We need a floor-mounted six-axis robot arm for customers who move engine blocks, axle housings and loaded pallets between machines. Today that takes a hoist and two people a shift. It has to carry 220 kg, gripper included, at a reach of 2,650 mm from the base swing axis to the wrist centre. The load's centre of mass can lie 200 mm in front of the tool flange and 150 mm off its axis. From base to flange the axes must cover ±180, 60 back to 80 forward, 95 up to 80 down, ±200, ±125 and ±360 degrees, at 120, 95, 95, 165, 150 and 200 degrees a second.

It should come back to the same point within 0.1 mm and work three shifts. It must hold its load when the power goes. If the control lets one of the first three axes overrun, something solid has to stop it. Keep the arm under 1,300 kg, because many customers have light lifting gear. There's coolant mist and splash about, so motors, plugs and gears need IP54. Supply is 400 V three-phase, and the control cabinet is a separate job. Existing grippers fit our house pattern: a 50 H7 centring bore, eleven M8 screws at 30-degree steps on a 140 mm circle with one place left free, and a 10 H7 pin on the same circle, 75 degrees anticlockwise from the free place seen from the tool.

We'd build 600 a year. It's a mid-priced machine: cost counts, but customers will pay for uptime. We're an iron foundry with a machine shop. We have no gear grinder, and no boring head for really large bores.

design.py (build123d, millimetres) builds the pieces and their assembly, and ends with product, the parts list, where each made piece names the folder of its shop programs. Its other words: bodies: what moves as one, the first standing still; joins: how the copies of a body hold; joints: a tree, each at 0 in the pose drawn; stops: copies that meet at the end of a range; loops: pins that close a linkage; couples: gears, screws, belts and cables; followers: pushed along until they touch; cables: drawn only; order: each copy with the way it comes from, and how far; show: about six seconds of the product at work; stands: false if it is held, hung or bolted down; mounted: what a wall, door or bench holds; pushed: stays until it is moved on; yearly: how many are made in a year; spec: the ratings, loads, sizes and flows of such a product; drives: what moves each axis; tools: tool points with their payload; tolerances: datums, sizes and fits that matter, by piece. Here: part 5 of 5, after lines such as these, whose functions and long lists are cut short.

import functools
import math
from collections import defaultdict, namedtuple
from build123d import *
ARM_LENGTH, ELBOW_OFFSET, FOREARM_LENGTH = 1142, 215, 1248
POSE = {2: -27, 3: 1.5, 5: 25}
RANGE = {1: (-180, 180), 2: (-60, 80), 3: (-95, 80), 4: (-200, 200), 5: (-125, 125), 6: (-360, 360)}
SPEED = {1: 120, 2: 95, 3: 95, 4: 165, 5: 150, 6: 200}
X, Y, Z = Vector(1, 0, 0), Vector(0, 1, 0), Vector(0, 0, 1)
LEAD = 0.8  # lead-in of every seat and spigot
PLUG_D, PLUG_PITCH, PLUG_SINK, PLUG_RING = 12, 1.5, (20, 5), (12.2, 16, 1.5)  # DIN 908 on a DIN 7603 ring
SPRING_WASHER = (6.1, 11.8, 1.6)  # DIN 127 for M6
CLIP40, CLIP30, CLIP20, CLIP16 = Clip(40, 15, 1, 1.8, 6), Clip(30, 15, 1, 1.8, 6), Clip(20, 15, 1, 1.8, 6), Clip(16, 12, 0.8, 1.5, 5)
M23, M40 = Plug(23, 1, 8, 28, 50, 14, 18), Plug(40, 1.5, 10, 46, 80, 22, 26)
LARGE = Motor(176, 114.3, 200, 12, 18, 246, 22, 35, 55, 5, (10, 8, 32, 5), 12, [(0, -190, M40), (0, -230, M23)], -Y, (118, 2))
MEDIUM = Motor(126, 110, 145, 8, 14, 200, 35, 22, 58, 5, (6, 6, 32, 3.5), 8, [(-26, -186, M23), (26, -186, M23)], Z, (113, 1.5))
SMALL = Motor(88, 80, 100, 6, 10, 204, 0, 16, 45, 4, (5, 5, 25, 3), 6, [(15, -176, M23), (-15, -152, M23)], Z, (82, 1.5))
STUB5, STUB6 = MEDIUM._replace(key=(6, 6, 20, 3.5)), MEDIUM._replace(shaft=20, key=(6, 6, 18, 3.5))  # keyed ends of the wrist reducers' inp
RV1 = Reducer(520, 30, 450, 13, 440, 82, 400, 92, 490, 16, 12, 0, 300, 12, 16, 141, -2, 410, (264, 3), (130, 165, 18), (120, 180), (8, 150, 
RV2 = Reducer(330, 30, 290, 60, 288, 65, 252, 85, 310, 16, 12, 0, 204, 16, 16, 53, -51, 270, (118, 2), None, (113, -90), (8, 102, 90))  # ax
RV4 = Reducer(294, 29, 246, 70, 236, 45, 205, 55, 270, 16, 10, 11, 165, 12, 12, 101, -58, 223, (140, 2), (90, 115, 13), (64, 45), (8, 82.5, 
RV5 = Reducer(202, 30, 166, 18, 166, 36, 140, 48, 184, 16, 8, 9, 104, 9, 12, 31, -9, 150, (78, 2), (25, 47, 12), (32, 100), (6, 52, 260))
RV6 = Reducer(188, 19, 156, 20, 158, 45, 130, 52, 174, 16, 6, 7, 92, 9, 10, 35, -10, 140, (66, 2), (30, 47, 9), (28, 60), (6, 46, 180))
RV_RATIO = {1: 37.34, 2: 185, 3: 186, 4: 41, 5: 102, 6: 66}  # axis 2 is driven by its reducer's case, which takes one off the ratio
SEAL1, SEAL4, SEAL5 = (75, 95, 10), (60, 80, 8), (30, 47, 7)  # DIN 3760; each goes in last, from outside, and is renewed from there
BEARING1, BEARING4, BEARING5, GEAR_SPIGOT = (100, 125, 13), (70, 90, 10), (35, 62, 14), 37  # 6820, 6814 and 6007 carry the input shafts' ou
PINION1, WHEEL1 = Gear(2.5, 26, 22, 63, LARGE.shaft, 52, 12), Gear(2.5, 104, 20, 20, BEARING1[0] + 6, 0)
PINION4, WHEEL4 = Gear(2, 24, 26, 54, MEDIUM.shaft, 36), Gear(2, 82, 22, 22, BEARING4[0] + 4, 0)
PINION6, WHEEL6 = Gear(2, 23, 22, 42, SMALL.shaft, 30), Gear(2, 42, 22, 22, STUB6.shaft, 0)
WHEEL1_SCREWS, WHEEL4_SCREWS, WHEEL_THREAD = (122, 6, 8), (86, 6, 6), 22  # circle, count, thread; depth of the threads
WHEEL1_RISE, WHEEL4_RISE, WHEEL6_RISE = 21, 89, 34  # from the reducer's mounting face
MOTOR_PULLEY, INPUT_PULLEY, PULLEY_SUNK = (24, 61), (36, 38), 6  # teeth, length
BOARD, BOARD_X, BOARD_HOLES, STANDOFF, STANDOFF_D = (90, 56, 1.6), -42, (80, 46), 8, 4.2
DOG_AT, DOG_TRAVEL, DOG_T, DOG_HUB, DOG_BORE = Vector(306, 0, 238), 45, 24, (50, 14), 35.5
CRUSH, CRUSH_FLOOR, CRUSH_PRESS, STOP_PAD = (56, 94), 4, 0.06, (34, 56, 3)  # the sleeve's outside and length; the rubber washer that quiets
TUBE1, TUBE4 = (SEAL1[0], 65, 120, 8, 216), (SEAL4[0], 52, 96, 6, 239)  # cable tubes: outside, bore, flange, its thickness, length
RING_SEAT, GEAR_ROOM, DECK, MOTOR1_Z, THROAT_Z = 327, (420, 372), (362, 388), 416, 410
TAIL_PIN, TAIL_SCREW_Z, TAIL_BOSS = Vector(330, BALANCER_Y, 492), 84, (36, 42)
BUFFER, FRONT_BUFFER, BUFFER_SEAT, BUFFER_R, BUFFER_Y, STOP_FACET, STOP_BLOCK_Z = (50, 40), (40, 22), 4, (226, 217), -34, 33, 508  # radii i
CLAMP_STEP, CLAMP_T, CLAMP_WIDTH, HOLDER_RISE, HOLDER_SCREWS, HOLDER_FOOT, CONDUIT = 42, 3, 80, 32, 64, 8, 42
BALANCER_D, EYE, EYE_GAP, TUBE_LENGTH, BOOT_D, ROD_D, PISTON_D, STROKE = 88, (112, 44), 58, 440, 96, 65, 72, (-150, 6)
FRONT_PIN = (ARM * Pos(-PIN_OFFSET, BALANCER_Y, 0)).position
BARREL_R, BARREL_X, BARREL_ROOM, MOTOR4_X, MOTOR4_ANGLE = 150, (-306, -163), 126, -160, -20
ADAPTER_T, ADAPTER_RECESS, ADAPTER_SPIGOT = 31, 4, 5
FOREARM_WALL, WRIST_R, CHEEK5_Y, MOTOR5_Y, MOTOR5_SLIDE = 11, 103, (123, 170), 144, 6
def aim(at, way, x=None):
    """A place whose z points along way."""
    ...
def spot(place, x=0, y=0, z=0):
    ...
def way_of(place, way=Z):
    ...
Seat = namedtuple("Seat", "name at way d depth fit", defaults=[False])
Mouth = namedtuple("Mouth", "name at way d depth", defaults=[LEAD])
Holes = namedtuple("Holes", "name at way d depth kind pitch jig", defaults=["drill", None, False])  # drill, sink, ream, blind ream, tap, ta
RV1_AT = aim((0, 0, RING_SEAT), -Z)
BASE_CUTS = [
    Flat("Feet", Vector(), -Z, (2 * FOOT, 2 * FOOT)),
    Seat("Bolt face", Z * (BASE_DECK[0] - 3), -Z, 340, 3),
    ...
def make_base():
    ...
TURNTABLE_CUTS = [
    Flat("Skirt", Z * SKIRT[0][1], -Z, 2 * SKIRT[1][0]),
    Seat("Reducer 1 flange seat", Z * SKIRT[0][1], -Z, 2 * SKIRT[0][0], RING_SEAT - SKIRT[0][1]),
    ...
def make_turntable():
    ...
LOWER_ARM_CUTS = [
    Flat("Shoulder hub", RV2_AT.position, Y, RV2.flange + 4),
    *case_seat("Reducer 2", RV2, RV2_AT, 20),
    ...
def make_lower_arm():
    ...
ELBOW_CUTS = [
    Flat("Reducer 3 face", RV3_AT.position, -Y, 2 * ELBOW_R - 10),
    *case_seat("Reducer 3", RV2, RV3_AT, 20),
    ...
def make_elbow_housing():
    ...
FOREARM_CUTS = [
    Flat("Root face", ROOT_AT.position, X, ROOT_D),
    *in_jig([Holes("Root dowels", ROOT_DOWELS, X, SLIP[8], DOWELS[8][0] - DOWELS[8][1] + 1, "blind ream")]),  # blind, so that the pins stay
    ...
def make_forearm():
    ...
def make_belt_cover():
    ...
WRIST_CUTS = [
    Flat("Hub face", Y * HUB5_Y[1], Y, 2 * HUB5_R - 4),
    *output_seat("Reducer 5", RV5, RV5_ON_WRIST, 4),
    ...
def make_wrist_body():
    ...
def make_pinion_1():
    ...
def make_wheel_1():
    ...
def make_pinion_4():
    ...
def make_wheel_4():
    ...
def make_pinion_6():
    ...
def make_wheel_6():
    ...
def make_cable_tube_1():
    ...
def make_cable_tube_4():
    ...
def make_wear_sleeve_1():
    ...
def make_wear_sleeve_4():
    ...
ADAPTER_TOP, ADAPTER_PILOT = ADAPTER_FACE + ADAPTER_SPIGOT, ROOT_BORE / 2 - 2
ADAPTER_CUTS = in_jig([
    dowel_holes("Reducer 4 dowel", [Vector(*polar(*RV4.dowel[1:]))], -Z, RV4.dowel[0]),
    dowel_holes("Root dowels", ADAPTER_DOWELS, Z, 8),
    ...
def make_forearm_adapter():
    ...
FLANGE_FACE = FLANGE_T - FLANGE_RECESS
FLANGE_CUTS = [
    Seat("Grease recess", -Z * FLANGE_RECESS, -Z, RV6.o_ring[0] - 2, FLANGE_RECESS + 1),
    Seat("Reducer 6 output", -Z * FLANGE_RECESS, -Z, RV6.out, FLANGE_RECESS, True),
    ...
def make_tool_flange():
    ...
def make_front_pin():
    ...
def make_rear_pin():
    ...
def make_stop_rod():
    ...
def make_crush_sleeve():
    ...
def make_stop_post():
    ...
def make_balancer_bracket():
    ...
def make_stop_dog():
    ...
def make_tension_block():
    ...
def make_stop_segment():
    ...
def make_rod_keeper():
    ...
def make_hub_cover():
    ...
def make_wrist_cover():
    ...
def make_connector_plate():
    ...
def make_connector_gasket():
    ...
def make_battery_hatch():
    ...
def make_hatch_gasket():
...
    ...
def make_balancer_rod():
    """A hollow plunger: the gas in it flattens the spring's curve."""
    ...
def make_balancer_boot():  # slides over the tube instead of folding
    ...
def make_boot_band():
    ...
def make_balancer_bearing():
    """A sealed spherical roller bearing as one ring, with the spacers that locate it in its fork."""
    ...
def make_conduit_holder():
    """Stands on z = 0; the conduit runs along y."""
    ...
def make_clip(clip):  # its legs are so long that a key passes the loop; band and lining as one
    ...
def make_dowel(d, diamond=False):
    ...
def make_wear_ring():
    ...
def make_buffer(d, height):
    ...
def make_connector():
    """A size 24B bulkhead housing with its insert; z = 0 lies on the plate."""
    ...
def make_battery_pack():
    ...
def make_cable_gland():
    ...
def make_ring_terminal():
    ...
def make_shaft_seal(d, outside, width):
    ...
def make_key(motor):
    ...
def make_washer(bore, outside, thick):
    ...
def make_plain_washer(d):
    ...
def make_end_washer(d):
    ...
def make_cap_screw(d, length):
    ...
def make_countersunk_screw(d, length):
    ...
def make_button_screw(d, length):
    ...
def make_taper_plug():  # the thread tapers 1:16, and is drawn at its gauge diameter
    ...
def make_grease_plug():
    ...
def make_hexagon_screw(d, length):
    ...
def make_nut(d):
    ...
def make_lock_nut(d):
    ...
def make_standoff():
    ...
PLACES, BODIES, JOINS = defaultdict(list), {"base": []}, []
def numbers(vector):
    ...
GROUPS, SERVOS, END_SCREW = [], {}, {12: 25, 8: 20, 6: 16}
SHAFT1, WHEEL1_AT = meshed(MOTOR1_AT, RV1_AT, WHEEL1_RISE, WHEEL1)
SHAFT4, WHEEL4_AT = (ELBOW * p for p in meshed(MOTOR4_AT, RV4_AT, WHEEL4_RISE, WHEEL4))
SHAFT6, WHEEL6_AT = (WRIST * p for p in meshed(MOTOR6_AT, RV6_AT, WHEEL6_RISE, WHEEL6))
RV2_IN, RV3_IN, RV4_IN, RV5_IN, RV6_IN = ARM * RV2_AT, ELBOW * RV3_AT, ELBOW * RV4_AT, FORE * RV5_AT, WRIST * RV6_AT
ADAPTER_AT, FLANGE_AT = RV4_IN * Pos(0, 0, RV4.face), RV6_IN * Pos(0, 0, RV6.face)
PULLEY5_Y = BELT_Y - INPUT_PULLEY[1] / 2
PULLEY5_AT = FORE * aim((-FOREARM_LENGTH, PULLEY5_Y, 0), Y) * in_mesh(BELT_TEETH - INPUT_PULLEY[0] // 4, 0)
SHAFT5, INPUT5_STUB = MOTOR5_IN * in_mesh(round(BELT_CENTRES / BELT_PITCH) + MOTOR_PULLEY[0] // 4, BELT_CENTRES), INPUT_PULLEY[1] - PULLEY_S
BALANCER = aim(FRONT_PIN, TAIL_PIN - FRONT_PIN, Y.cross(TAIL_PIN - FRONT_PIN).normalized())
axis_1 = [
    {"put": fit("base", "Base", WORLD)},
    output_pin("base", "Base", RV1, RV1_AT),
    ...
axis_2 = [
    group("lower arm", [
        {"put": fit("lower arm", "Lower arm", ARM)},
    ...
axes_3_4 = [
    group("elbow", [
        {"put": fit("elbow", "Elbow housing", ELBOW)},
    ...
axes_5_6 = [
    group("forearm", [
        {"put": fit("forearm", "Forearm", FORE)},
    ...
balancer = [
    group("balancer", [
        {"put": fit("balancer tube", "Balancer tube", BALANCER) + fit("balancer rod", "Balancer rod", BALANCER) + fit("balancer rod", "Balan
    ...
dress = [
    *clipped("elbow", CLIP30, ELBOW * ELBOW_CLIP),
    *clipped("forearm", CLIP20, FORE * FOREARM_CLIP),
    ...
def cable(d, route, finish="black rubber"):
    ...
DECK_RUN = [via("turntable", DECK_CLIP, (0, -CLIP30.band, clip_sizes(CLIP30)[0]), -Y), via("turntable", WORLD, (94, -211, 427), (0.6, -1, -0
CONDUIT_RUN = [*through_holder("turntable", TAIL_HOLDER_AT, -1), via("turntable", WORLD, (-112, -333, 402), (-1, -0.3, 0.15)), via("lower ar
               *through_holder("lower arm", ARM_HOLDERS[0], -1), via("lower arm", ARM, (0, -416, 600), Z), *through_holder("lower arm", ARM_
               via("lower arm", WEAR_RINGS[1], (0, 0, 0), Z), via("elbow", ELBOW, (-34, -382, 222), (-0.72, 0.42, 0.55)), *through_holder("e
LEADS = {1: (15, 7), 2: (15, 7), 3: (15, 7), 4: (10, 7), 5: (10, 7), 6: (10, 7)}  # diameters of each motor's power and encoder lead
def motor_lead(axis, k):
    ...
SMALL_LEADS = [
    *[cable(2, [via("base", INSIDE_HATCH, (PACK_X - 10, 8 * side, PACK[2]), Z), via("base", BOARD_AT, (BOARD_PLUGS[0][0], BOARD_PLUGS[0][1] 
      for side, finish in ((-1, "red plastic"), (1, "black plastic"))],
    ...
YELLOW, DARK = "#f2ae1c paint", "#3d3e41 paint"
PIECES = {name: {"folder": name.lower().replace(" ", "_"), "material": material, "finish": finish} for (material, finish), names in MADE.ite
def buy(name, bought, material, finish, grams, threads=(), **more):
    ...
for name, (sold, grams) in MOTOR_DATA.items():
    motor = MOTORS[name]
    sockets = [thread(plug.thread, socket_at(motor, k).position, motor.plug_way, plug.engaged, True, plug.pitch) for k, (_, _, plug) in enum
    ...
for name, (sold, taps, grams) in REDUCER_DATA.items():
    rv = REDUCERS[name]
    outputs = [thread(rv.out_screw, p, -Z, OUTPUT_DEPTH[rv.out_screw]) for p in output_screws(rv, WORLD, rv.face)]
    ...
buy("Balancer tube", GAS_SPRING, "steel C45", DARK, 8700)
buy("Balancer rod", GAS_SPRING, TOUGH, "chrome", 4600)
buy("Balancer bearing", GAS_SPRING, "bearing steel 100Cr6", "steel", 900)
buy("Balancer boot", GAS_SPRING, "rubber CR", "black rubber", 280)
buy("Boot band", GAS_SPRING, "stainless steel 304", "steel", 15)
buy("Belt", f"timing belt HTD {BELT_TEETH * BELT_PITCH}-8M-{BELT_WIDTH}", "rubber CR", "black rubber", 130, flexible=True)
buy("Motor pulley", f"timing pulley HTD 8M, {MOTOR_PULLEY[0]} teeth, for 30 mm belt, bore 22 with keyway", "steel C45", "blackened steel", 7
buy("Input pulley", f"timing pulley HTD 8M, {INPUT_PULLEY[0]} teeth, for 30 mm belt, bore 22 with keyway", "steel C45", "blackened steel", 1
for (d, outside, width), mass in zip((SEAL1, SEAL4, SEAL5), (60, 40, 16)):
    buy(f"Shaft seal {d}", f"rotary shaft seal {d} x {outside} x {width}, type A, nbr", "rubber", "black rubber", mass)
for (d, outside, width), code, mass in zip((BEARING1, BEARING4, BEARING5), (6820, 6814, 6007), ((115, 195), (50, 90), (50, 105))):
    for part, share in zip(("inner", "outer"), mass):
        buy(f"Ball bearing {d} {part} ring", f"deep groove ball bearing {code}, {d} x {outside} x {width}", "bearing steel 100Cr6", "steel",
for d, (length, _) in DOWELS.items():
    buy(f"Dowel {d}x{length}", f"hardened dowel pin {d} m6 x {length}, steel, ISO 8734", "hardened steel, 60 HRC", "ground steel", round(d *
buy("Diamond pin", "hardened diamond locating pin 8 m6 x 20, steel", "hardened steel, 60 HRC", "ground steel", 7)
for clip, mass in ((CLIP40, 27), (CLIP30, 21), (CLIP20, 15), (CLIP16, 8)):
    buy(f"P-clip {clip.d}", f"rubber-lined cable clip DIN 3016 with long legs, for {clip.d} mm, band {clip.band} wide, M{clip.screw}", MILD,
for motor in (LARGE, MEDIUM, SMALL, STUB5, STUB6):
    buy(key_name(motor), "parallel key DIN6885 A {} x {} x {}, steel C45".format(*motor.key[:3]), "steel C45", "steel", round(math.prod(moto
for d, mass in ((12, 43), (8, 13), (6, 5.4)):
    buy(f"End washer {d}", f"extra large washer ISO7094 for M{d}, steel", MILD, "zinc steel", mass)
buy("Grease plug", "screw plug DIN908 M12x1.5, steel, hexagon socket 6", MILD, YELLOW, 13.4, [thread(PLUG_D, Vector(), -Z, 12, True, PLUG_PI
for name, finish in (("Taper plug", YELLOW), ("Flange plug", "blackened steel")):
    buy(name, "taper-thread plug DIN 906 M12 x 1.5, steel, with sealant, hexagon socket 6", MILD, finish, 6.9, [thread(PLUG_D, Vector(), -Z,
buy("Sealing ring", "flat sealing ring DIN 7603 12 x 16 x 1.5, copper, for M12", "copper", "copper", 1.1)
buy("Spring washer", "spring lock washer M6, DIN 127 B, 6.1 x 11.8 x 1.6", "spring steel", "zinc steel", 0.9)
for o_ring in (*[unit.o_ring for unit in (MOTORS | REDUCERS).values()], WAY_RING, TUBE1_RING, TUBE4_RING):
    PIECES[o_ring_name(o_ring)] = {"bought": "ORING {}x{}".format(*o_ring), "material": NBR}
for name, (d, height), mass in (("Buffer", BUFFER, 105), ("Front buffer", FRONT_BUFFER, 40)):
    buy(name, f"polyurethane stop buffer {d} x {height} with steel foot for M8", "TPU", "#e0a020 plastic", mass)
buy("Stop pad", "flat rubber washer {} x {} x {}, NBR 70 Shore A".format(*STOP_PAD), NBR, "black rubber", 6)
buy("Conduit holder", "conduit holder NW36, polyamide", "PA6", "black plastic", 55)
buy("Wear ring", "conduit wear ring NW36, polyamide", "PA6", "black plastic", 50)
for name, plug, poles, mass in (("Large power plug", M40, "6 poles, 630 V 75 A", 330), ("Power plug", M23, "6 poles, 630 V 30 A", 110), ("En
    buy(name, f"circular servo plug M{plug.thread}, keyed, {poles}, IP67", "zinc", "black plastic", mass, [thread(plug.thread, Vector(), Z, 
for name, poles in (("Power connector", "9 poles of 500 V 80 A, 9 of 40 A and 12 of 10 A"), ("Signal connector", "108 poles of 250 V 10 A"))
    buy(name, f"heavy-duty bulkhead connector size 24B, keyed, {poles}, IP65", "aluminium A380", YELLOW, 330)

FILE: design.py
buy("Battery pack", "lithium thionyl chloride battery pack 3.6 V 17 Ah, primary, with fuse and lugs", "ABS", "black plastic", 130)
buy("Ring terminal", "ring terminal M6 for 6 mm2", "copper", "tin", 3)
PIECES["Cable gland"] = {"bought": "GLAND M12"}
PIECES["Standoff"] = {"bought": f"STANDOFF M3x{STANDOFF}"}  # ordered blind, with 4 of thread, so that no hole passes the hatch; drawn tapped through
PAINTED_OVER = ("M6x20", "M8x35", "M10x20", "M10x35", "M10x45", "M10", "M12x50", "M16x40", "M16x45")  # the joints' screws get the top coat with their links
STANDARDS = {"Cap screw": "ISO4762", "Earth screw": "ISO4762", "Countersunk screw": "ISO10642", "Button screw": "ISO7380", "Hexagon screw": "ISO4017", "Nut": "ISO4032", "Lock nut": "ISO7040", "Washer": "ISO7089"}
for name in PLACES:
    kind, _, size = name.partition(",")[0].rpartition(" ")
    if kind in STANDARDS:
        PIECES[name] = {"bought": f"{STANDARDS[kind]} {size}", "finish": YELLOW if size in PAINTED_OVER and name != "Countersunk screw M6x20, thread lock" else "blackened steel"}


def hinge(name, on_body, moves, at, axis, span=None):
    return {"name": name, "type": "hinge", "on": on_body, "moves": moves, "at": numbers(at), "axis": numbers(axis), **({"range": list(span)} if span else {})}


def axis_joint(n, on_body, moves, at, axis):
    return hinge(f"axis {n}", on_body, moves, at, axis, [limit - POSE.get(n, 0) for limit in RANGE[n]])


def unit_couple(follows, axis, name, moved, copy=1):
    return {"follows": follows, "drive": f"axis {axis}", "ratio": RV_RATIO[axis], "between": [f"{name} input-{copy}", f"{name} {moved}-{copy}"], "unit": True}


def gear_couple(axis, pinion, wheel):
    return {"follows": f"rotor {axis}", "drive": f"gear {axis}", "ratio": -wheel.teeth / pinion.teeth, "between": [f"Pinion {axis}-1", f"Wheel {axis}-1"]}


def fitted_seats(cuts, datum):
    """Datum A is the face on which the link meets the named seat's reducer, and B that seat.
    The seats' positions keep the gears' centres; only the pins' bores are held loosely, and the lower arm's length, which the controller's calibration takes out.
    The input gears of axes 2 and 3 hang on their motors: pilot and reducer seat are cut in one set-up, and run true to each other within 0.03."""
    seats = {cut.name: cut for cut in cuts if isinstance(cut, Mouth) or isinstance(cut, Seat) and cut.fit}.values()
    first = next(cut for cut in seats if cut.name == datum)
    place, r = aim(first.at, first.way) * Rot(0, 0, 40), first.d / 2
    face = spot(place, r + 3) if datum.endswith("spigot") else spot(place, r - 3, 0, -first.depth)
    band = lambda cut: 0.2 if cut.name.endswith("pin bore") or (cut.at - first.at).length > ARM_LENGTH / 2 else 0.03 if cut.name in IN_LINE else 0.08
    features = [{"at": numbers(cut.at - cut.way * (LEAD + 1)), "d": cut.d, "size": "H7" if cut.d <= BEARING1[1] or cut.name in IN_LINE else "H8", **({} if cut is first else {"position": band(cut)})} for cut in seats]
    features += [{"at": numbers(at - cut.way * 2), "d": cut.d, "size": "H7", "position": 0.05}
                 for cut in cuts if isinstance(cut, Holes) and cut.kind.endswith("ream") and cut.name != "Dowel holes" for at in cut.at]
    features += [{"at": numbers(spot(aim(cut.at, cut.way), cut.size / 2 - 5)), "place": PLACED[cut.name]} for cut in cuts if cut.name in PLACED]
    return {"general": "ISO 2768-mK", "datums": [numbers(face), numbers(spot(place, r, 0, -LEAD - 1))], "features": features}


IN_LINE, PLACED = ("Reducer 2 output", "Motor 2 pilot", "Reducer 3 spigot", "Motor 3 pilot"), {"Root face": 0.03, "Fork lands": 0.1}
SEATED = {"Base": (BASE_CUTS, "Reducer 1 output"), "Turntable": (TURNTABLE_CUTS, "Reducer 1 spigot"), "Lower arm": (LOWER_ARM_CUTS, "Reducer 2 spigot"), "Elbow housing": (ELBOW_CUTS, "Reducer 4 spigot"),
          "Forearm": (FOREARM_CUTS, "Reducer 5 spigot"), "Wrist body": (WRIST_CUTS, "Reducer 6 spigot"), "Tool flange": (FLANGE_CUTS, "Reducer 6 output"),
          "Forearm adapter": ([Seat("Reducer 4 output", -Z * ADAPTER_RECESS, -Z, RV4.out, ADAPTER_RECESS, True), Seat("Cable tube bore", Vector(), -Z, TUBE4[0], ADAPTER_TOP, True), *ADAPTER_CUTS], "Reducer 4 output")}
TORQUE = {1: (4400, 12250), 2: (6500, 16000), 3: (6500, 16000), 4: (1300, 3200), 5: (1300, 3200), 6: (590, 1500)}  # rated and peak at the joint, N m

if __name__ == "__main__":
    assembly = Compound(children=[
        PLACES["Base"][0] * make_base(),  # Base-1
        PLACES["Turntable"][0] * make_turntable(),  # Turntable-1
        PLACES["Lower arm"][0] * make_lower_arm(),  # Lower arm-1
        PLACES["Elbow housing"][0] * make_elbow_housing(),  # Elbow housing-1
        PLACES["Forearm"][0] * make_forearm(),  # Forearm-1
        PLACES["Wrist body"][0] * make_wrist_body(),  # Wrist body-1
        *[place * piece for piece in [make_balancer_bracket()] for place in PLACES["Balancer bracket"]],  # Balancer bracket
        PLACES["Belt cover"][0] * make_belt_cover(),  # Belt cover-1
        PLACES["Pinion 1"][0] * make_pinion_1(),  # Pinion 1-1
        PLACES["Wheel 1"][0] * make_wheel_1(),  # Wheel 1-1
        PLACES["Pinion 4"][0] * make_pinion_4(),  # Pinion 4-1
        PLACES["Wheel 4"][0] * make_wheel_4(),  # Wheel 4-1
        PLACES["Pinion 6"][0] * make_pinion_6(),  # Pinion 6-1
        PLACES["Wheel 6"][0] * make_wheel_6(),  # Wheel 6-1
        PLACES["Cable tube 1"][0] * make_cable_tube_1(),  # Cable tube 1-1
        PLACES["Cable tube 4"][0] * make_cable_tube_4(),  # Cable tube 4-1
        PLACES["Forearm adapter"][0] * make_forearm_adapter(),  # Forearm adapter-1
        PLACES["Stop dog"][0] * make_stop_dog(),  # Stop dog-1
        PLACES["Stop rod"][0] * make_stop_rod(),  # Stop rod-1
        *[place * piece for piece in [make_crush_sleeve()] for place in PLACES["Crush sleeve"]],  # Crush sleeve
        PLACES["Rod keeper"][0] * make_rod_keeper(),  # Rod keeper-1
        PLACES["Stop post"][0] * make_stop_post(),  # Stop post-1
        PLACES["Tension block"][0] * make_tension_block(),  # Tension block-1
        PLACES["Tool flange"][0] * make_tool_flange(),  # Tool flange-1
        PLACES["Front pin"][0] * make_front_pin(),  # Front pin-1
        PLACES["Rear pin"][0] * make_rear_pin(),  # Rear pin-1
        PLACES["Wear sleeve 1"][0] * make_wear_sleeve_1(),  # Wear sleeve 1-1
        PLACES["Wear sleeve 4"][0] * make_wear_sleeve_4(),  # Wear sleeve 4-1
        PLACES["Stop segment"][0] * make_stop_segment(),  # Stop segment-1
        PLACES["Connector plate"][0] * make_connector_plate(),  # Connector plate-1
        PLACES["Hub cover"][0] * make_hub_cover(),  # Hub cover-1
        PLACES["Battery hatch"][0] * make_battery_hatch(),  # Battery hatch-1
        PLACES["Wrist cover"][0] * make_wrist_cover(),  # Wrist cover-1
        *[place * piece for piece in [make_arm_clamp_plate()] for place in PLACES["Arm clamp plate"]],  # Arm clamp plate
        PLACES["Tail clamp plate"][0] * make_tail_clamp_plate(),  # Tail clamp plate-1
        PLACES["Elbow bracket"][0] * make_elbow_bracket(),  # Elbow bracket-1
        PLACES["Dress bracket"][0] * make_dress_bracket(),  # Dress bracket-1
        PLACES["Harness bracket"][0] * make_harness_bracket(),  # Harness bracket-1
        PLACES["Connector gasket"][0] * make_connector_gasket(),  # Connector gasket-1
        PLACES["Hatch gasket"][0] * make_hatch_gasket(),  # Hatch gasket-1
        PLACES["Belt gasket"][0] * make_belt_gasket(),  # Belt gasket-1
        PLACES["Battery board"][0] * make_battery_board(),  # Battery board-1
        *[place * piece for piece in [make_motor_case(LARGE)] for place in PLACES["Large motor case"]],  # Large motor case
        *[place * piece for piece in [make_motor_stator(LARGE)] for place in PLACES["Large motor stator"]],  # Large motor stator
        *[place * piece for piece in [make_motor_rotor(LARGE)] for place in PLACES["Large motor rotor"]],  # Large motor rotor
        *[place * piece for piece in [make_motor_brake(LARGE)] for place in PLACES["Large motor brake"]],  # Large motor brake
        *[place * piece for piece in [make_motor_encoder(LARGE)] for place in PLACES["Large motor encoder"]],  # Large motor encoder
        *[place * piece for piece in [make_bearing(*motor_bearing(LARGE))] for place in PLACES["Large motor bearing"]],  # Large motor bearing
        *[place * piece for piece in [make_motor_case(MEDIUM)] for place in PLACES["Medium motor case"]],  # Medium motor case
        *[place * piece for piece in [make_motor_stator(MEDIUM)] for place in PLACES["Medium motor stator"]],  # Medium motor stator
        *[place * piece for piece in [make_motor_rotor(MEDIUM)] for place in PLACES["Medium motor rotor"]],  # Medium motor rotor
        *[place * piece for piece in [make_motor_brake(MEDIUM)] for place in PLACES["Medium motor brake"]],  # Medium motor brake
        *[place * piece for piece in [make_motor_encoder(MEDIUM)] for place in PLACES["Medium motor encoder"]],  # Medium motor encoder
        *[place * piece for piece in [make_bearing(*motor_bearing(MEDIUM))] for place in PLACES["Medium motor bearing"]],  # Medium motor bearing
        PLACES["Small motor case"][0] * make_motor_case(SMALL),  # Small motor case-1
        PLACES["Small motor stator"][0] * make_motor_stator(SMALL),  # Small motor stator-1
        PLACES["Small motor rotor"][0] * make_motor_rotor(SMALL),  # Small motor rotor-1
        PLACES["Small motor brake"][0] * make_motor_brake(SMALL),  # Small motor brake-1
        PLACES["Small motor encoder"][0] * make_motor_encoder(SMALL),  # Small motor encoder-1
        *[place * piece for piece in [make_bearing(*motor_bearing(SMALL))] for place in PLACES["Small motor bearing"]],  # Small motor bearing
        PLACES["Base reducer case"][0] * make_reducer_case(RV1),  # Base reducer case-1
        PLACES["Base reducer carrier"][0] * make_reducer_carrier(RV1),  # Base reducer carrier-1
        PLACES["Base reducer input"][0] * make_centre_gear(RV1, WHEEL1, WHEEL1_RISE, TUBE1, WHEEL1_SCREWS, BEARING1, GEAR_ROOM[1] - RING_SEAT),  # Base reducer input-1
        *[place * piece for piece in [make_bearing(*main_bearing(RV1)[0])] for place in PLACES["Base reducer main bearing"]],  # Base reducer main bearing
        PLACES["Base reducer input bearing"][0] * make_bearing(*RV1.bearing),  # Base reducer input bearing-1
        PLACES["Base reducer seal"][0] * make_reducer_seal(RV1),  # Base reducer seal-1
        PLACES["Base reducer O-ring"][0] * make_reducer_o_ring(RV1),  # Base reducer O-ring-1
        *[place * piece for piece in [make_reducer_case(RV2)] for place in PLACES["Arm reducer case"]],  # Arm reducer case
        *[place * piece for piece in [make_reducer_carrier(RV2)] for place in PLACES["Arm reducer carrier"]],  # Arm reducer carrier
        *[place * piece for piece in [make_input_sleeve()] for place in PLACES["Arm reducer input"]],  # Arm reducer input
        *[place * piece for piece in [make_bearing(*main_bearing(RV2)[0])] for place in PLACES["Arm reducer main bearing"]],  # Arm reducer main bearing
        *[place * piece for piece in [make_reducer_seal(RV2)] for place in PLACES["Arm reducer seal"]],  # Arm reducer seal
        *[place * piece for piece in [make_reducer_o_ring(RV2)] for place in PLACES["Arm reducer O-ring"]],  # Arm reducer O-ring
        PLACES["Roll reducer case"][0] * make_reducer_case(RV4),  # Roll reducer case-1
        PLACES["Roll reducer carrier"][0] * make_reducer_carrier(RV4),  # Roll reducer carrier-1
        PLACES["Roll reducer input"][0] * make_centre_gear(RV4, WHEEL4, WHEEL4_RISE, TUBE4, WHEEL4_SCREWS, BEARING4, BARREL_ROOM - BEARING4[2]),  # Roll reducer input-1
        *[place * piece for piece in [make_bearing(*main_bearing(RV4)[0])] for place in PLACES["Roll reducer main bearing"]],  # Roll reducer main bearing
        PLACES["Roll reducer input bearing"][0] * make_bearing(*RV4.bearing),  # Roll reducer input bearing-1
        PLACES["Roll reducer seal"][0] * make_reducer_seal(RV4),  # Roll reducer seal-1
        PLACES["Roll reducer O-ring"][0] * make_reducer_o_ring(RV4),  # Roll reducer O-ring-1
        PLACES["Bend reducer case"][0] * make_reducer_case(RV5),  # Bend reducer case-1
        PLACES["Bend reducer carrier"][0] * make_reducer_carrier(RV5),  # Bend reducer carrier-1
        PLACES["Bend reducer input"][0] * make_input_shaft(RV5, PULLEY5_Y - CHEEK5_Y[0], STUB5, INPUT5_STUB),  # Bend reducer input-1
        *[place * piece for piece in [make_bearing(*main_bearing(RV5)[0])] for place in PLACES["Bend reducer main bearing"]],  # Bend reducer main bearing
        PLACES["Bend reducer input bearing"][0] * make_bearing(*RV5.bearing),  # Bend reducer input bearing-1
        PLACES["Bend reducer seal"][0] * make_reducer_seal(RV5),  # Bend reducer seal-1
        PLACES["Bend reducer O-ring"][0] * make_reducer_o_ring(RV5),  # Bend reducer O-ring-1
        PLACES["Flange reducer case"][0] * make_reducer_case(RV6),  # Flange reducer case-1
        PLACES["Flange reducer carrier"][0] * make_reducer_carrier(RV6),  # Flange reducer carrier-1
        PLACES["Flange reducer input"][0] * make_input_shaft(RV6, WHEEL6_RISE, STUB6, WHEEL6.length),  # Flange reducer input-1
        *[place * piece for piece in [make_bearing(*main_bearing(RV6)[0])] for place in PLACES["Flange reducer main bearing"]],  # Flange reducer main bearing
        *[place * piece for piece in [make_bearing(*RV6.bearing)] for place in PLACES["Flange reducer input bearing"]],  # Flange reducer input bearing
        PLACES["Flange reducer seal"][0] * make_reducer_seal(RV6),  # Flange reducer seal-1
        PLACES["Flange reducer O-ring"][0] * make_reducer_o_ring(RV6),  # Flange reducer O-ring-1
        PLACES["Balancer tube"][0] * make_balancer_tube(),  # Balancer tube-1
        PLACES["Balancer rod"][0] * make_balancer_rod(),  # Balancer rod-1
        PLACES["Balancer boot"][0] * make_balancer_boot(),  # Balancer boot-1
        PLACES["Boot band"][0] * make_boot_band(),  # Boot band-1
        *[place * piece for piece in [make_balancer_bearing()] for place in PLACES["Balancer bearing"]],  # Balancer bearing
        PLACES["Belt"][0] * make_belt(),  # Belt-1
        PLACES["Motor pulley"][0] * make_pulley(MOTOR_PULLEY),  # Motor pulley-1
        PLACES["Input pulley"][0] * make_pulley(INPUT_PULLEY),  # Input pulley-1
        PLACES["Shaft seal 75"][0] * make_shaft_seal(*SEAL1),  # Shaft seal 75-1
        PLACES["Shaft seal 60"][0] * make_shaft_seal(*SEAL4),  # Shaft seal 60-1
        PLACES["Shaft seal 30"][0] * make_shaft_seal(*SEAL5),  # Shaft seal 30-1

        PLACES["Ball bearing 100 inner ring"][0] * make_bearing_ring(BEARING1, True),  # Ball bearing 100 inner ring-1
        PLACES["Ball bearing 100 outer ring"][0] * make_bearing_ring(BEARING1, False),  # Ball bearing 100 outer ring-1
        PLACES["Ball bearing 70 inner ring"][0] * make_bearing_ring(BEARING4, True),  # Ball bearing 70 inner ring-1
        PLACES["Ball bearing 70 outer ring"][0] * make_bearing_ring(BEARING4, False),  # Ball bearing 70 outer ring-1
        PLACES["Ball bearing 35 inner ring"][0] * make_bearing_ring(BEARING5, True),  # Ball bearing 35 inner ring-1
        PLACES["Ball bearing 35 outer ring"][0] * make_bearing_ring(BEARING5, False),  # Ball bearing 35 outer ring-1
        *[place * piece for piece in [make_dowel(6)] for place in PLACES["Dowel 6x16"]],  # Dowel 6x16
        *[place * piece for piece in [make_dowel(8)] for place in PLACES["Dowel 8x20"]],  # Dowel 8x20
        PLACES["Dowel 16x40"][0] * make_dowel(16),  # Dowel 16x40-1
        PLACES["Diamond pin"][0] * make_dowel(8, True),  # Diamond pin-1
        *[place * piece for piece in [make_key(LARGE)] for place in PLACES["Key 10x8x32"]],  # Key 10x8x32
        *[place * piece for piece in [make_key(MEDIUM)] for place in PLACES["Key 6x6x32"]],  # Key 6x6x32
        PLACES["Key 5x5x25"][0] * make_key(SMALL),  # Key 5x5x25-1
        PLACES["Key 6x6x20"][0] * make_key(STUB5),  # Key 6x6x20-1
        PLACES["Key 6x6x18"][0] * make_key(STUB6),  # Key 6x6x18-1
        PLACES["End washer 12"][0] * make_end_washer(12),  # End washer 12-1
        *[place * piece for piece in [make_end_washer(8)] for place in PLACES["End washer 8"]],  # End washer 8
        PLACES["End washer 6"][0] * make_end_washer(6),  # End washer 6-1
        *[place * piece for piece in [make_plain_washer(6)] for place in PLACES["Washer M6"]],  # Washer M6
        *[place * piece for piece in [make_plain_washer(8)] for place in PLACES["Washer M8"]],  # Washer M8
        *[place * piece for piece in [make_plain_washer(10)] for place in PLACES["Washer M10"]],  # Washer M10
        *[place * piece for piece in [make_plain_washer(12)] for place in PLACES["Washer M12"]],  # Washer M12
        *[place * piece for piece in [make_grease_plug()] for place in PLACES["Grease plug"]],  # Grease plug
        *[place * piece for piece in [make_taper_plug()] for place in PLACES["Taper plug"]],  # Taper plug
        PLACES["Flange plug"][0] * make_taper_plug(),  # Flange plug-1
        *[place * piece for piece in [make_washer(*PLUG_RING)] for place in PLACES["Sealing ring"]],  # Sealing ring
        *[place * piece for piece in [make_washer(*SPRING_WASHER)] for place in PLACES["Spring washer"]],  # Spring washer
        *[place * piece for piece in [make_o_ring(118, 2)] for place in PLACES["O-ring 118x2"]],  # O-ring 118x2
        PLACES["O-ring 113x1.5"][0] * make_o_ring(113, 1.5),  # O-ring 113x1.5-1
        PLACES["O-ring 82x1.5"][0] * make_o_ring(82, 1.5),  # O-ring 82x1.5-1
        PLACES["O-ring 264x3"][0] * make_o_ring(264, 3),  # O-ring 264x3-1
        PLACES["O-ring 140x2"][0] * make_o_ring(140, 2),  # O-ring 140x2-1
        PLACES["O-ring 78x2"][0] * make_o_ring(78, 2),  # O-ring 78x2-1
        PLACES["O-ring 66x2"][0] * make_o_ring(66, 2),  # O-ring 66x2-1
        *[place * piece for piece in [make_o_ring(12, 2)] for place in PLACES["O-ring 12x2"]],  # O-ring 12x2
        PLACES["O-ring 70x3"][0] * make_o_ring(70, 3),  # O-ring 70x3-1
        PLACES["O-ring 57x2"][0] * make_o_ring(57, 2),  # O-ring 57x2-1
        *[place * piece for piece in [make_buffer(*BUFFER)] for place in PLACES["Buffer"]],  # Buffer
        PLACES["Front buffer"][0] * make_buffer(*FRONT_BUFFER),  # Front buffer-1
        *[place * piece for piece in [make_washer(*STOP_PAD)] for place in PLACES["Stop pad"]],  # Stop pad
        *[place * piece for piece in [make_conduit_holder()] for place in PLACES["Conduit holder"]],  # Conduit holder
        *[place * piece for piece in [make_wear_ring()] for place in PLACES["Wear ring"]],  # Wear ring
        PLACES["P-clip 40"][0] * make_clip(CLIP40),  # P-clip 40-1
        *[place * piece for piece in [make_clip(CLIP30)] for place in PLACES["P-clip 30"]],  # P-clip 30
        PLACES["P-clip 20"][0] * make_clip(CLIP20),  # P-clip 20-1
        *[place * piece for piece in [make_clip(CLIP16)] for place in PLACES["P-clip 16"]],  # P-clip 16
        *[place * piece for piece in [make_motor_plug(M40)] for place in PLACES["Large power plug"]],  # Large power plug
        *[place * piece for piece in [make_motor_plug(M23)] for place in PLACES["Power plug"]],  # Power plug
        *[place * piece for piece in [make_motor_plug(M23)] for place in PLACES["Encoder plug"]],  # Encoder plug
        PLACES["Power connector"][0] * make_connector(),  # Power connector-1
        PLACES["Signal connector"][0] * make_connector(),  # Signal connector-1
        PLACES["Battery pack"][0] * make_battery_pack(),  # Battery pack-1
        *[place * piece for piece in [make_ring_terminal()] for place in PLACES["Ring terminal"]],  # Ring terminal
        PLACES["Cable gland"][0] * make_cable_gland(),  # Cable gland-1
        *[place * piece for piece in [make_standoff()] for place in PLACES["Standoff"]],  # Standoff
        *[place * piece for piece in [make_cap_screw(6, 16)] for place in PLACES["Earth screw M6x16"]],  # Earth screw M6x16
        *[place * piece for piece in [make_countersunk_screw(10, 20)] for place in PLACES["Countersunk screw M10x20, thread lock"]],  # Countersunk screw M10x20, thread lock
        *[place * piece for piece in [make_button_screw(5, 12)] for place in PLACES["Button screw M5x12, thread lock"]],  # Button screw M5x12, thread lock
        *[place * piece for piece in [make_button_screw(8, 16)] for place in PLACES["Button screw M8x16, thread lock"]],  # Button screw M8x16, thread lock
        PLACES["Hexagon screw M6x35"][0] * make_hexagon_screw(6, 35),  # Hexagon screw M6x35-1
        *[place * piece for piece in [make_nut(6)] for place in PLACES["Nut M6"]],  # Nut M6
        *[place * piece for piece in [make_countersunk_screw(6, 20)] for place in PLACES["Countersunk screw M6x20, thread lock"]],  # Countersunk screw M6x20, thread lock
        *[place * piece for piece in [make_lock_nut(5)] for place in PLACES["Lock nut M5"]],  # Lock nut M5
        *[place * piece for piece in [make_lock_nut(6)] for place in PLACES["Lock nut M6"]],  # Lock nut M6
        *[place * piece for piece in [make_lock_nut(8)] for place in PLACES["Lock nut M8"]],  # Lock nut M8
        *[place * piece for piece in [make_cap_screw(3, 5)] for place in PLACES["Cap screw M3x5"]],  # Cap screw M3x5
        *[place * piece for piece in [make_cap_screw(4, 10)] for place in PLACES["Cap screw M4x10"]],  # Cap screw M4x10
        *[place * piece for piece in [make_cap_screw(5, 20)] for place in PLACES["Cap screw M5x20"]],  # Cap screw M5x20
        *[place * piece for piece in [make_cap_screw(6, 12)] for place in PLACES["Cap screw M6x12, thread lock"]],  # Cap screw M6x12, thread lock
        *[place * piece for piece in [make_cap_screw(6, 16)] for place in PLACES["Cap screw M6x16, thread lock"]],  # Cap screw M6x16, thread lock
        *[place * piece for piece in [make_cap_screw(6, 20)] for place in PLACES["Cap screw M6x20, thread lock"]],  # Cap screw M6x20, thread lock
        *[place * piece for piece in [make_cap_screw(6, 30)] for place in PLACES["Cap screw M6x30, thread lock"]],  # Cap screw M6x30, thread lock
        *[place * piece for piece in [make_cap_screw(8, 20)] for place in PLACES["Cap screw M8x20, thread lock"]],  # Cap screw M8x20, thread lock
        *[place * piece for piece in [make_cap_screw(8, 30)] for place in PLACES["Cap screw M8x30, thread lock"]],  # Cap screw M8x30, thread lock
        *[place * piece for piece in [make_cap_screw(8, 35)] for place in PLACES["Cap screw M8x35"]],  # Cap screw M8x35
        *[place * piece for piece in [make_cap_screw(8, 45)] for place in PLACES["Cap screw M8x45"]],  # Cap screw M8x45
        PLACES["Cap screw M8x100"][0] * make_cap_screw(8, 100),  # Cap screw M8x100-1
        *[place * piece for piece in [make_cap_screw(10, 25)] for place in PLACES["Cap screw M10x25, thread lock"]],  # Cap screw M10x25, thread lock
        *[place * piece for piece in [make_cap_screw(10, 35)] for place in PLACES["Cap screw M10x35"]],  # Cap screw M10x35
        *[place * piece for piece in [make_cap_screw(10, 45)] for place in PLACES["Cap screw M10x45, thread lock"]],  # Cap screw M10x45, thread lock
        PLACES["Cap screw M12x25, thread lock"][0] * make_cap_screw(12, 25),  # Cap screw M12x25, thread lock-1
        *[place * piece for piece in [make_cap_screw(12, 35)] for place in PLACES["Cap screw M12x35, thread lock"]],  # Cap screw M12x35, thread lock
        *[place * piece for piece in [make_cap_screw(12, 40)] for place in PLACES["Cap screw M12x40"]],  # Cap screw M12x40
        *[place * piece for piece in [make_cap_screw(12, 50)] for place in PLACES["Cap screw M12x50"]],  # Cap screw M12x50
        *[place * piece for piece in [make_cap_screw(12, 100)] for place in PLACES["Cap screw M12x100, thread lock"]],  # Cap screw M12x100, thread lock
        *[place * piece for piece in [make_cap_screw(16, 40)] for place in PLACES["Cap screw M16x40"]],  # Cap screw M16x40
        *[place * piece for piece in [make_cap_screw(16, 45)] for place in PLACES["Cap screw M16x45"]],  # Cap screw M16x45
        *[place * piece for piece in [make_cap_screw(16, 60)] for place in PLACES["Cap screw M16x60"]],  # Cap screw M16x60
    ])

product = {
    "name": "Six-axis heavy payload arm, 220 kg, 2650 mm",
    "yearly": 600,
    "pieces": PIECES,
    "bodies": BODIES,
    "joins": JOINS,
    "joints": [
        axis_joint(1, "base", "turntable", RV1_AT.position, Z),
        axis_joint(2, "turntable", "lower arm", RV2_IN.position, -Y),
        axis_joint(3, "lower arm", "elbow", RV3_IN.position, -Y),
        axis_joint(4, "elbow", "forearm", RV4_IN.position, way_of(RV4_IN)),
        axis_joint(5, "forearm", "wrist", RV5_IN.position, -Y),
        axis_joint(6, "wrist", "flange", RV6_IN.position, way_of(RV6_IN)),
        hinge("gear 1", "turntable", "gear 1", WHEEL1_AT.position, way_of(SHAFT1)),
        hinge("gear 4", "elbow", "gear 4", WHEEL4_AT.position, way_of(SHAFT4)),
        hinge("pulley 5", "forearm", "pulley 5", PULLEY5_AT.position, Y),
        hinge("gear 6", "wrist", "gear 6", WHEEL6_AT.position, way_of(SHAFT6)),
        *[hinge(f"rotor {n}", body, f"rotor {n}", place.position, way_of(place)) for n, (_, body, place, _, _) in sorted(SERVOS.items())],
        {"name": "stop dog", "type": "slide", "on": "base", "moves": "stop dog", "at": numbers(DOG_AT), "axis": [0, 1, 0], "range": [-DOG_TRAVEL, DOG_TRAVEL]},
        hinge("balancer swing", "lower arm", "balancer tube", FRONT_PIN, Y),
        {"name": "balancer stroke", "type": "slide", "on": "balancer tube", "moves": "balancer rod", "at": numbers(spot(BALANCER, z=TUBE_LENGTH)), "axis": numbers(way_of(BALANCER)), "range": list(STROKE)},
    ],
    "loops": [{"between": ["balancer rod", "turntable"], "at": numbers(TAIL_PIN), "axis": [0, 1, 0]}],
    "stops": [*[{"joint": "stop dog", "at": at, "between": [f"Crush sleeve-{k}", f"Stop pad-{k}"]} for k, at in ((1, -DOG_TRAVEL), (2, DOG_TRAVEL))],
              *[{"joint": "balancer stroke", "at": at, "between": ["Balancer rod-1", "Balancer tube-1"]} for at in STROKE]],
    "followers": [{"joint": "stop dog", "between": ["Stop dog-1", "Stop segment-1"], "pushed": True}],
    "couples": [
        unit_couple("gear 1", 1, "Base reducer", "case"), gear_couple(1, PINION1, WHEEL1),
        unit_couple("rotor 2", 2, "Arm reducer", "case"),
        unit_couple("rotor 3", 3, "Arm reducer", "case", 2),
        unit_couple("gear 4", 4, "Roll reducer", "carrier"), gear_couple(4, PINION4, WHEEL4),
        unit_couple("pulley 5", 5, "Bend reducer", "carrier"), {"follows": "rotor 5", "drive": "pulley 5", "between": ["Motor pulley-1", "Input pulley-1"], "belt": "Belt-1"},
        unit_couple("gear 6", 6, "Flange reducer", "carrier"), gear_couple(6, PINION6, WHEEL6),
    ],
    # At 80% efficiency the large motor's 45 and 115 N m give axes 2 and 3 6.7 and 17 kN m. As on any such arm, the speeds are the most that a move reaches, not those at rated torque.
    "drives": [{"joint": f"axis {n}", "by": [stator, rotor], "rated": TORQUE[n][0], "peak": TORQUE[n][1], "speed": SPEED[n], "brake": True} for n, (_, _, _, stator, rotor) in sorted(SERVOS.items())],
    "tools": [{"on": "Tool flange-1", "at": numbers(spot(FLANGE_AT, z=FLANGE_FACE)), "payload_kg": 220}],
    # The cabinet, which is left out, holds the six drivers, the contactors and the stop button that cuts them.
    # Rail 400 V 3~, from drivers 1 to 6 through the power connector: motors 1 to 3 take 25 A, 65 A at the peak, by its 80 A pins, 15 mm leads of 4 x 6 mm2 and 75 A plugs;
    #   motors 4 and 5 take 7 A, 21 A at the peak, and motor 6 5 A, 15 A at the peak, by its 40 A pins, 10 mm leads of 4 x 1.5 mm2 and 30 A plugs.
    # Rail 24 V 8 A, from each driver's brake output through the power connector: a pair in each power lead lifts that motor's brake.
    # Rail 5 V 1 A, from each driver's encoder input through the signal connector: a 7 mm screened lead to each absolute encoder.
    # Rail 3.6 V 1 mA, from the battery pack through the board's diodes and the grey lead to the signal connector: a pair in each encoder lead keeps the turn count.
    # Earth: green leads from the power connector to the stud on the connector plate and on to the base, both on bare metal; a core in each power lead earths the motor and its link.
    "cables": [*[motor_lead(axis, k) for axis in LEADS for k in (0, 1)], *SMALL_LEADS, cable(CONDUIT, DECK_RUN, "black plastic"), cable(CONDUIT, CONDUIT_RUN, "black plastic")],
    "order": [*GROUPS, *axis_1, *axis_2, *axes_3_4, *axes_5_6, *balancer, *dress],
    "show": [
        {"move": {"axis 1": -40, "axis 2": 62, "axis 3": 8, "axis 5": 20}, "seconds": 1.6},
        {"move": {"axis 2": 30, "axis 3": -15, "axis 5": 50, "axis 6": 90}, "seconds": 0.9},
        {"move": {"axis 1": 140, "axis 4": 120, "axis 5": -60, "axis 6": -180}, "seconds": 1.9},
        {"move": {"axis 2": 72, "axis 3": 12, "axis 4": 0, "axis 5": 6}, "seconds": 1.1},
        {"move": {"axis 1": 0, "axis 2": 0, "axis 3": 0, "axis 5": 0, "axis 6": 0}, "seconds": 1.6},
    ],
    "tolerances": {name: fitted_seats(*seated) for name, seated in SEATED.items()},
    # IP54 is that of the motors, their plugs and the rooms of gears, belt and battery. Base and forearm are open along the harness, and drain; the backs of the main connectors lie in that open base, and miss it until they have their boxes
    "spec": {"grams": 1120000, "volts": 400, "ip": 54},
    "stands": False,
    "mounted": ["Base-1"],
}
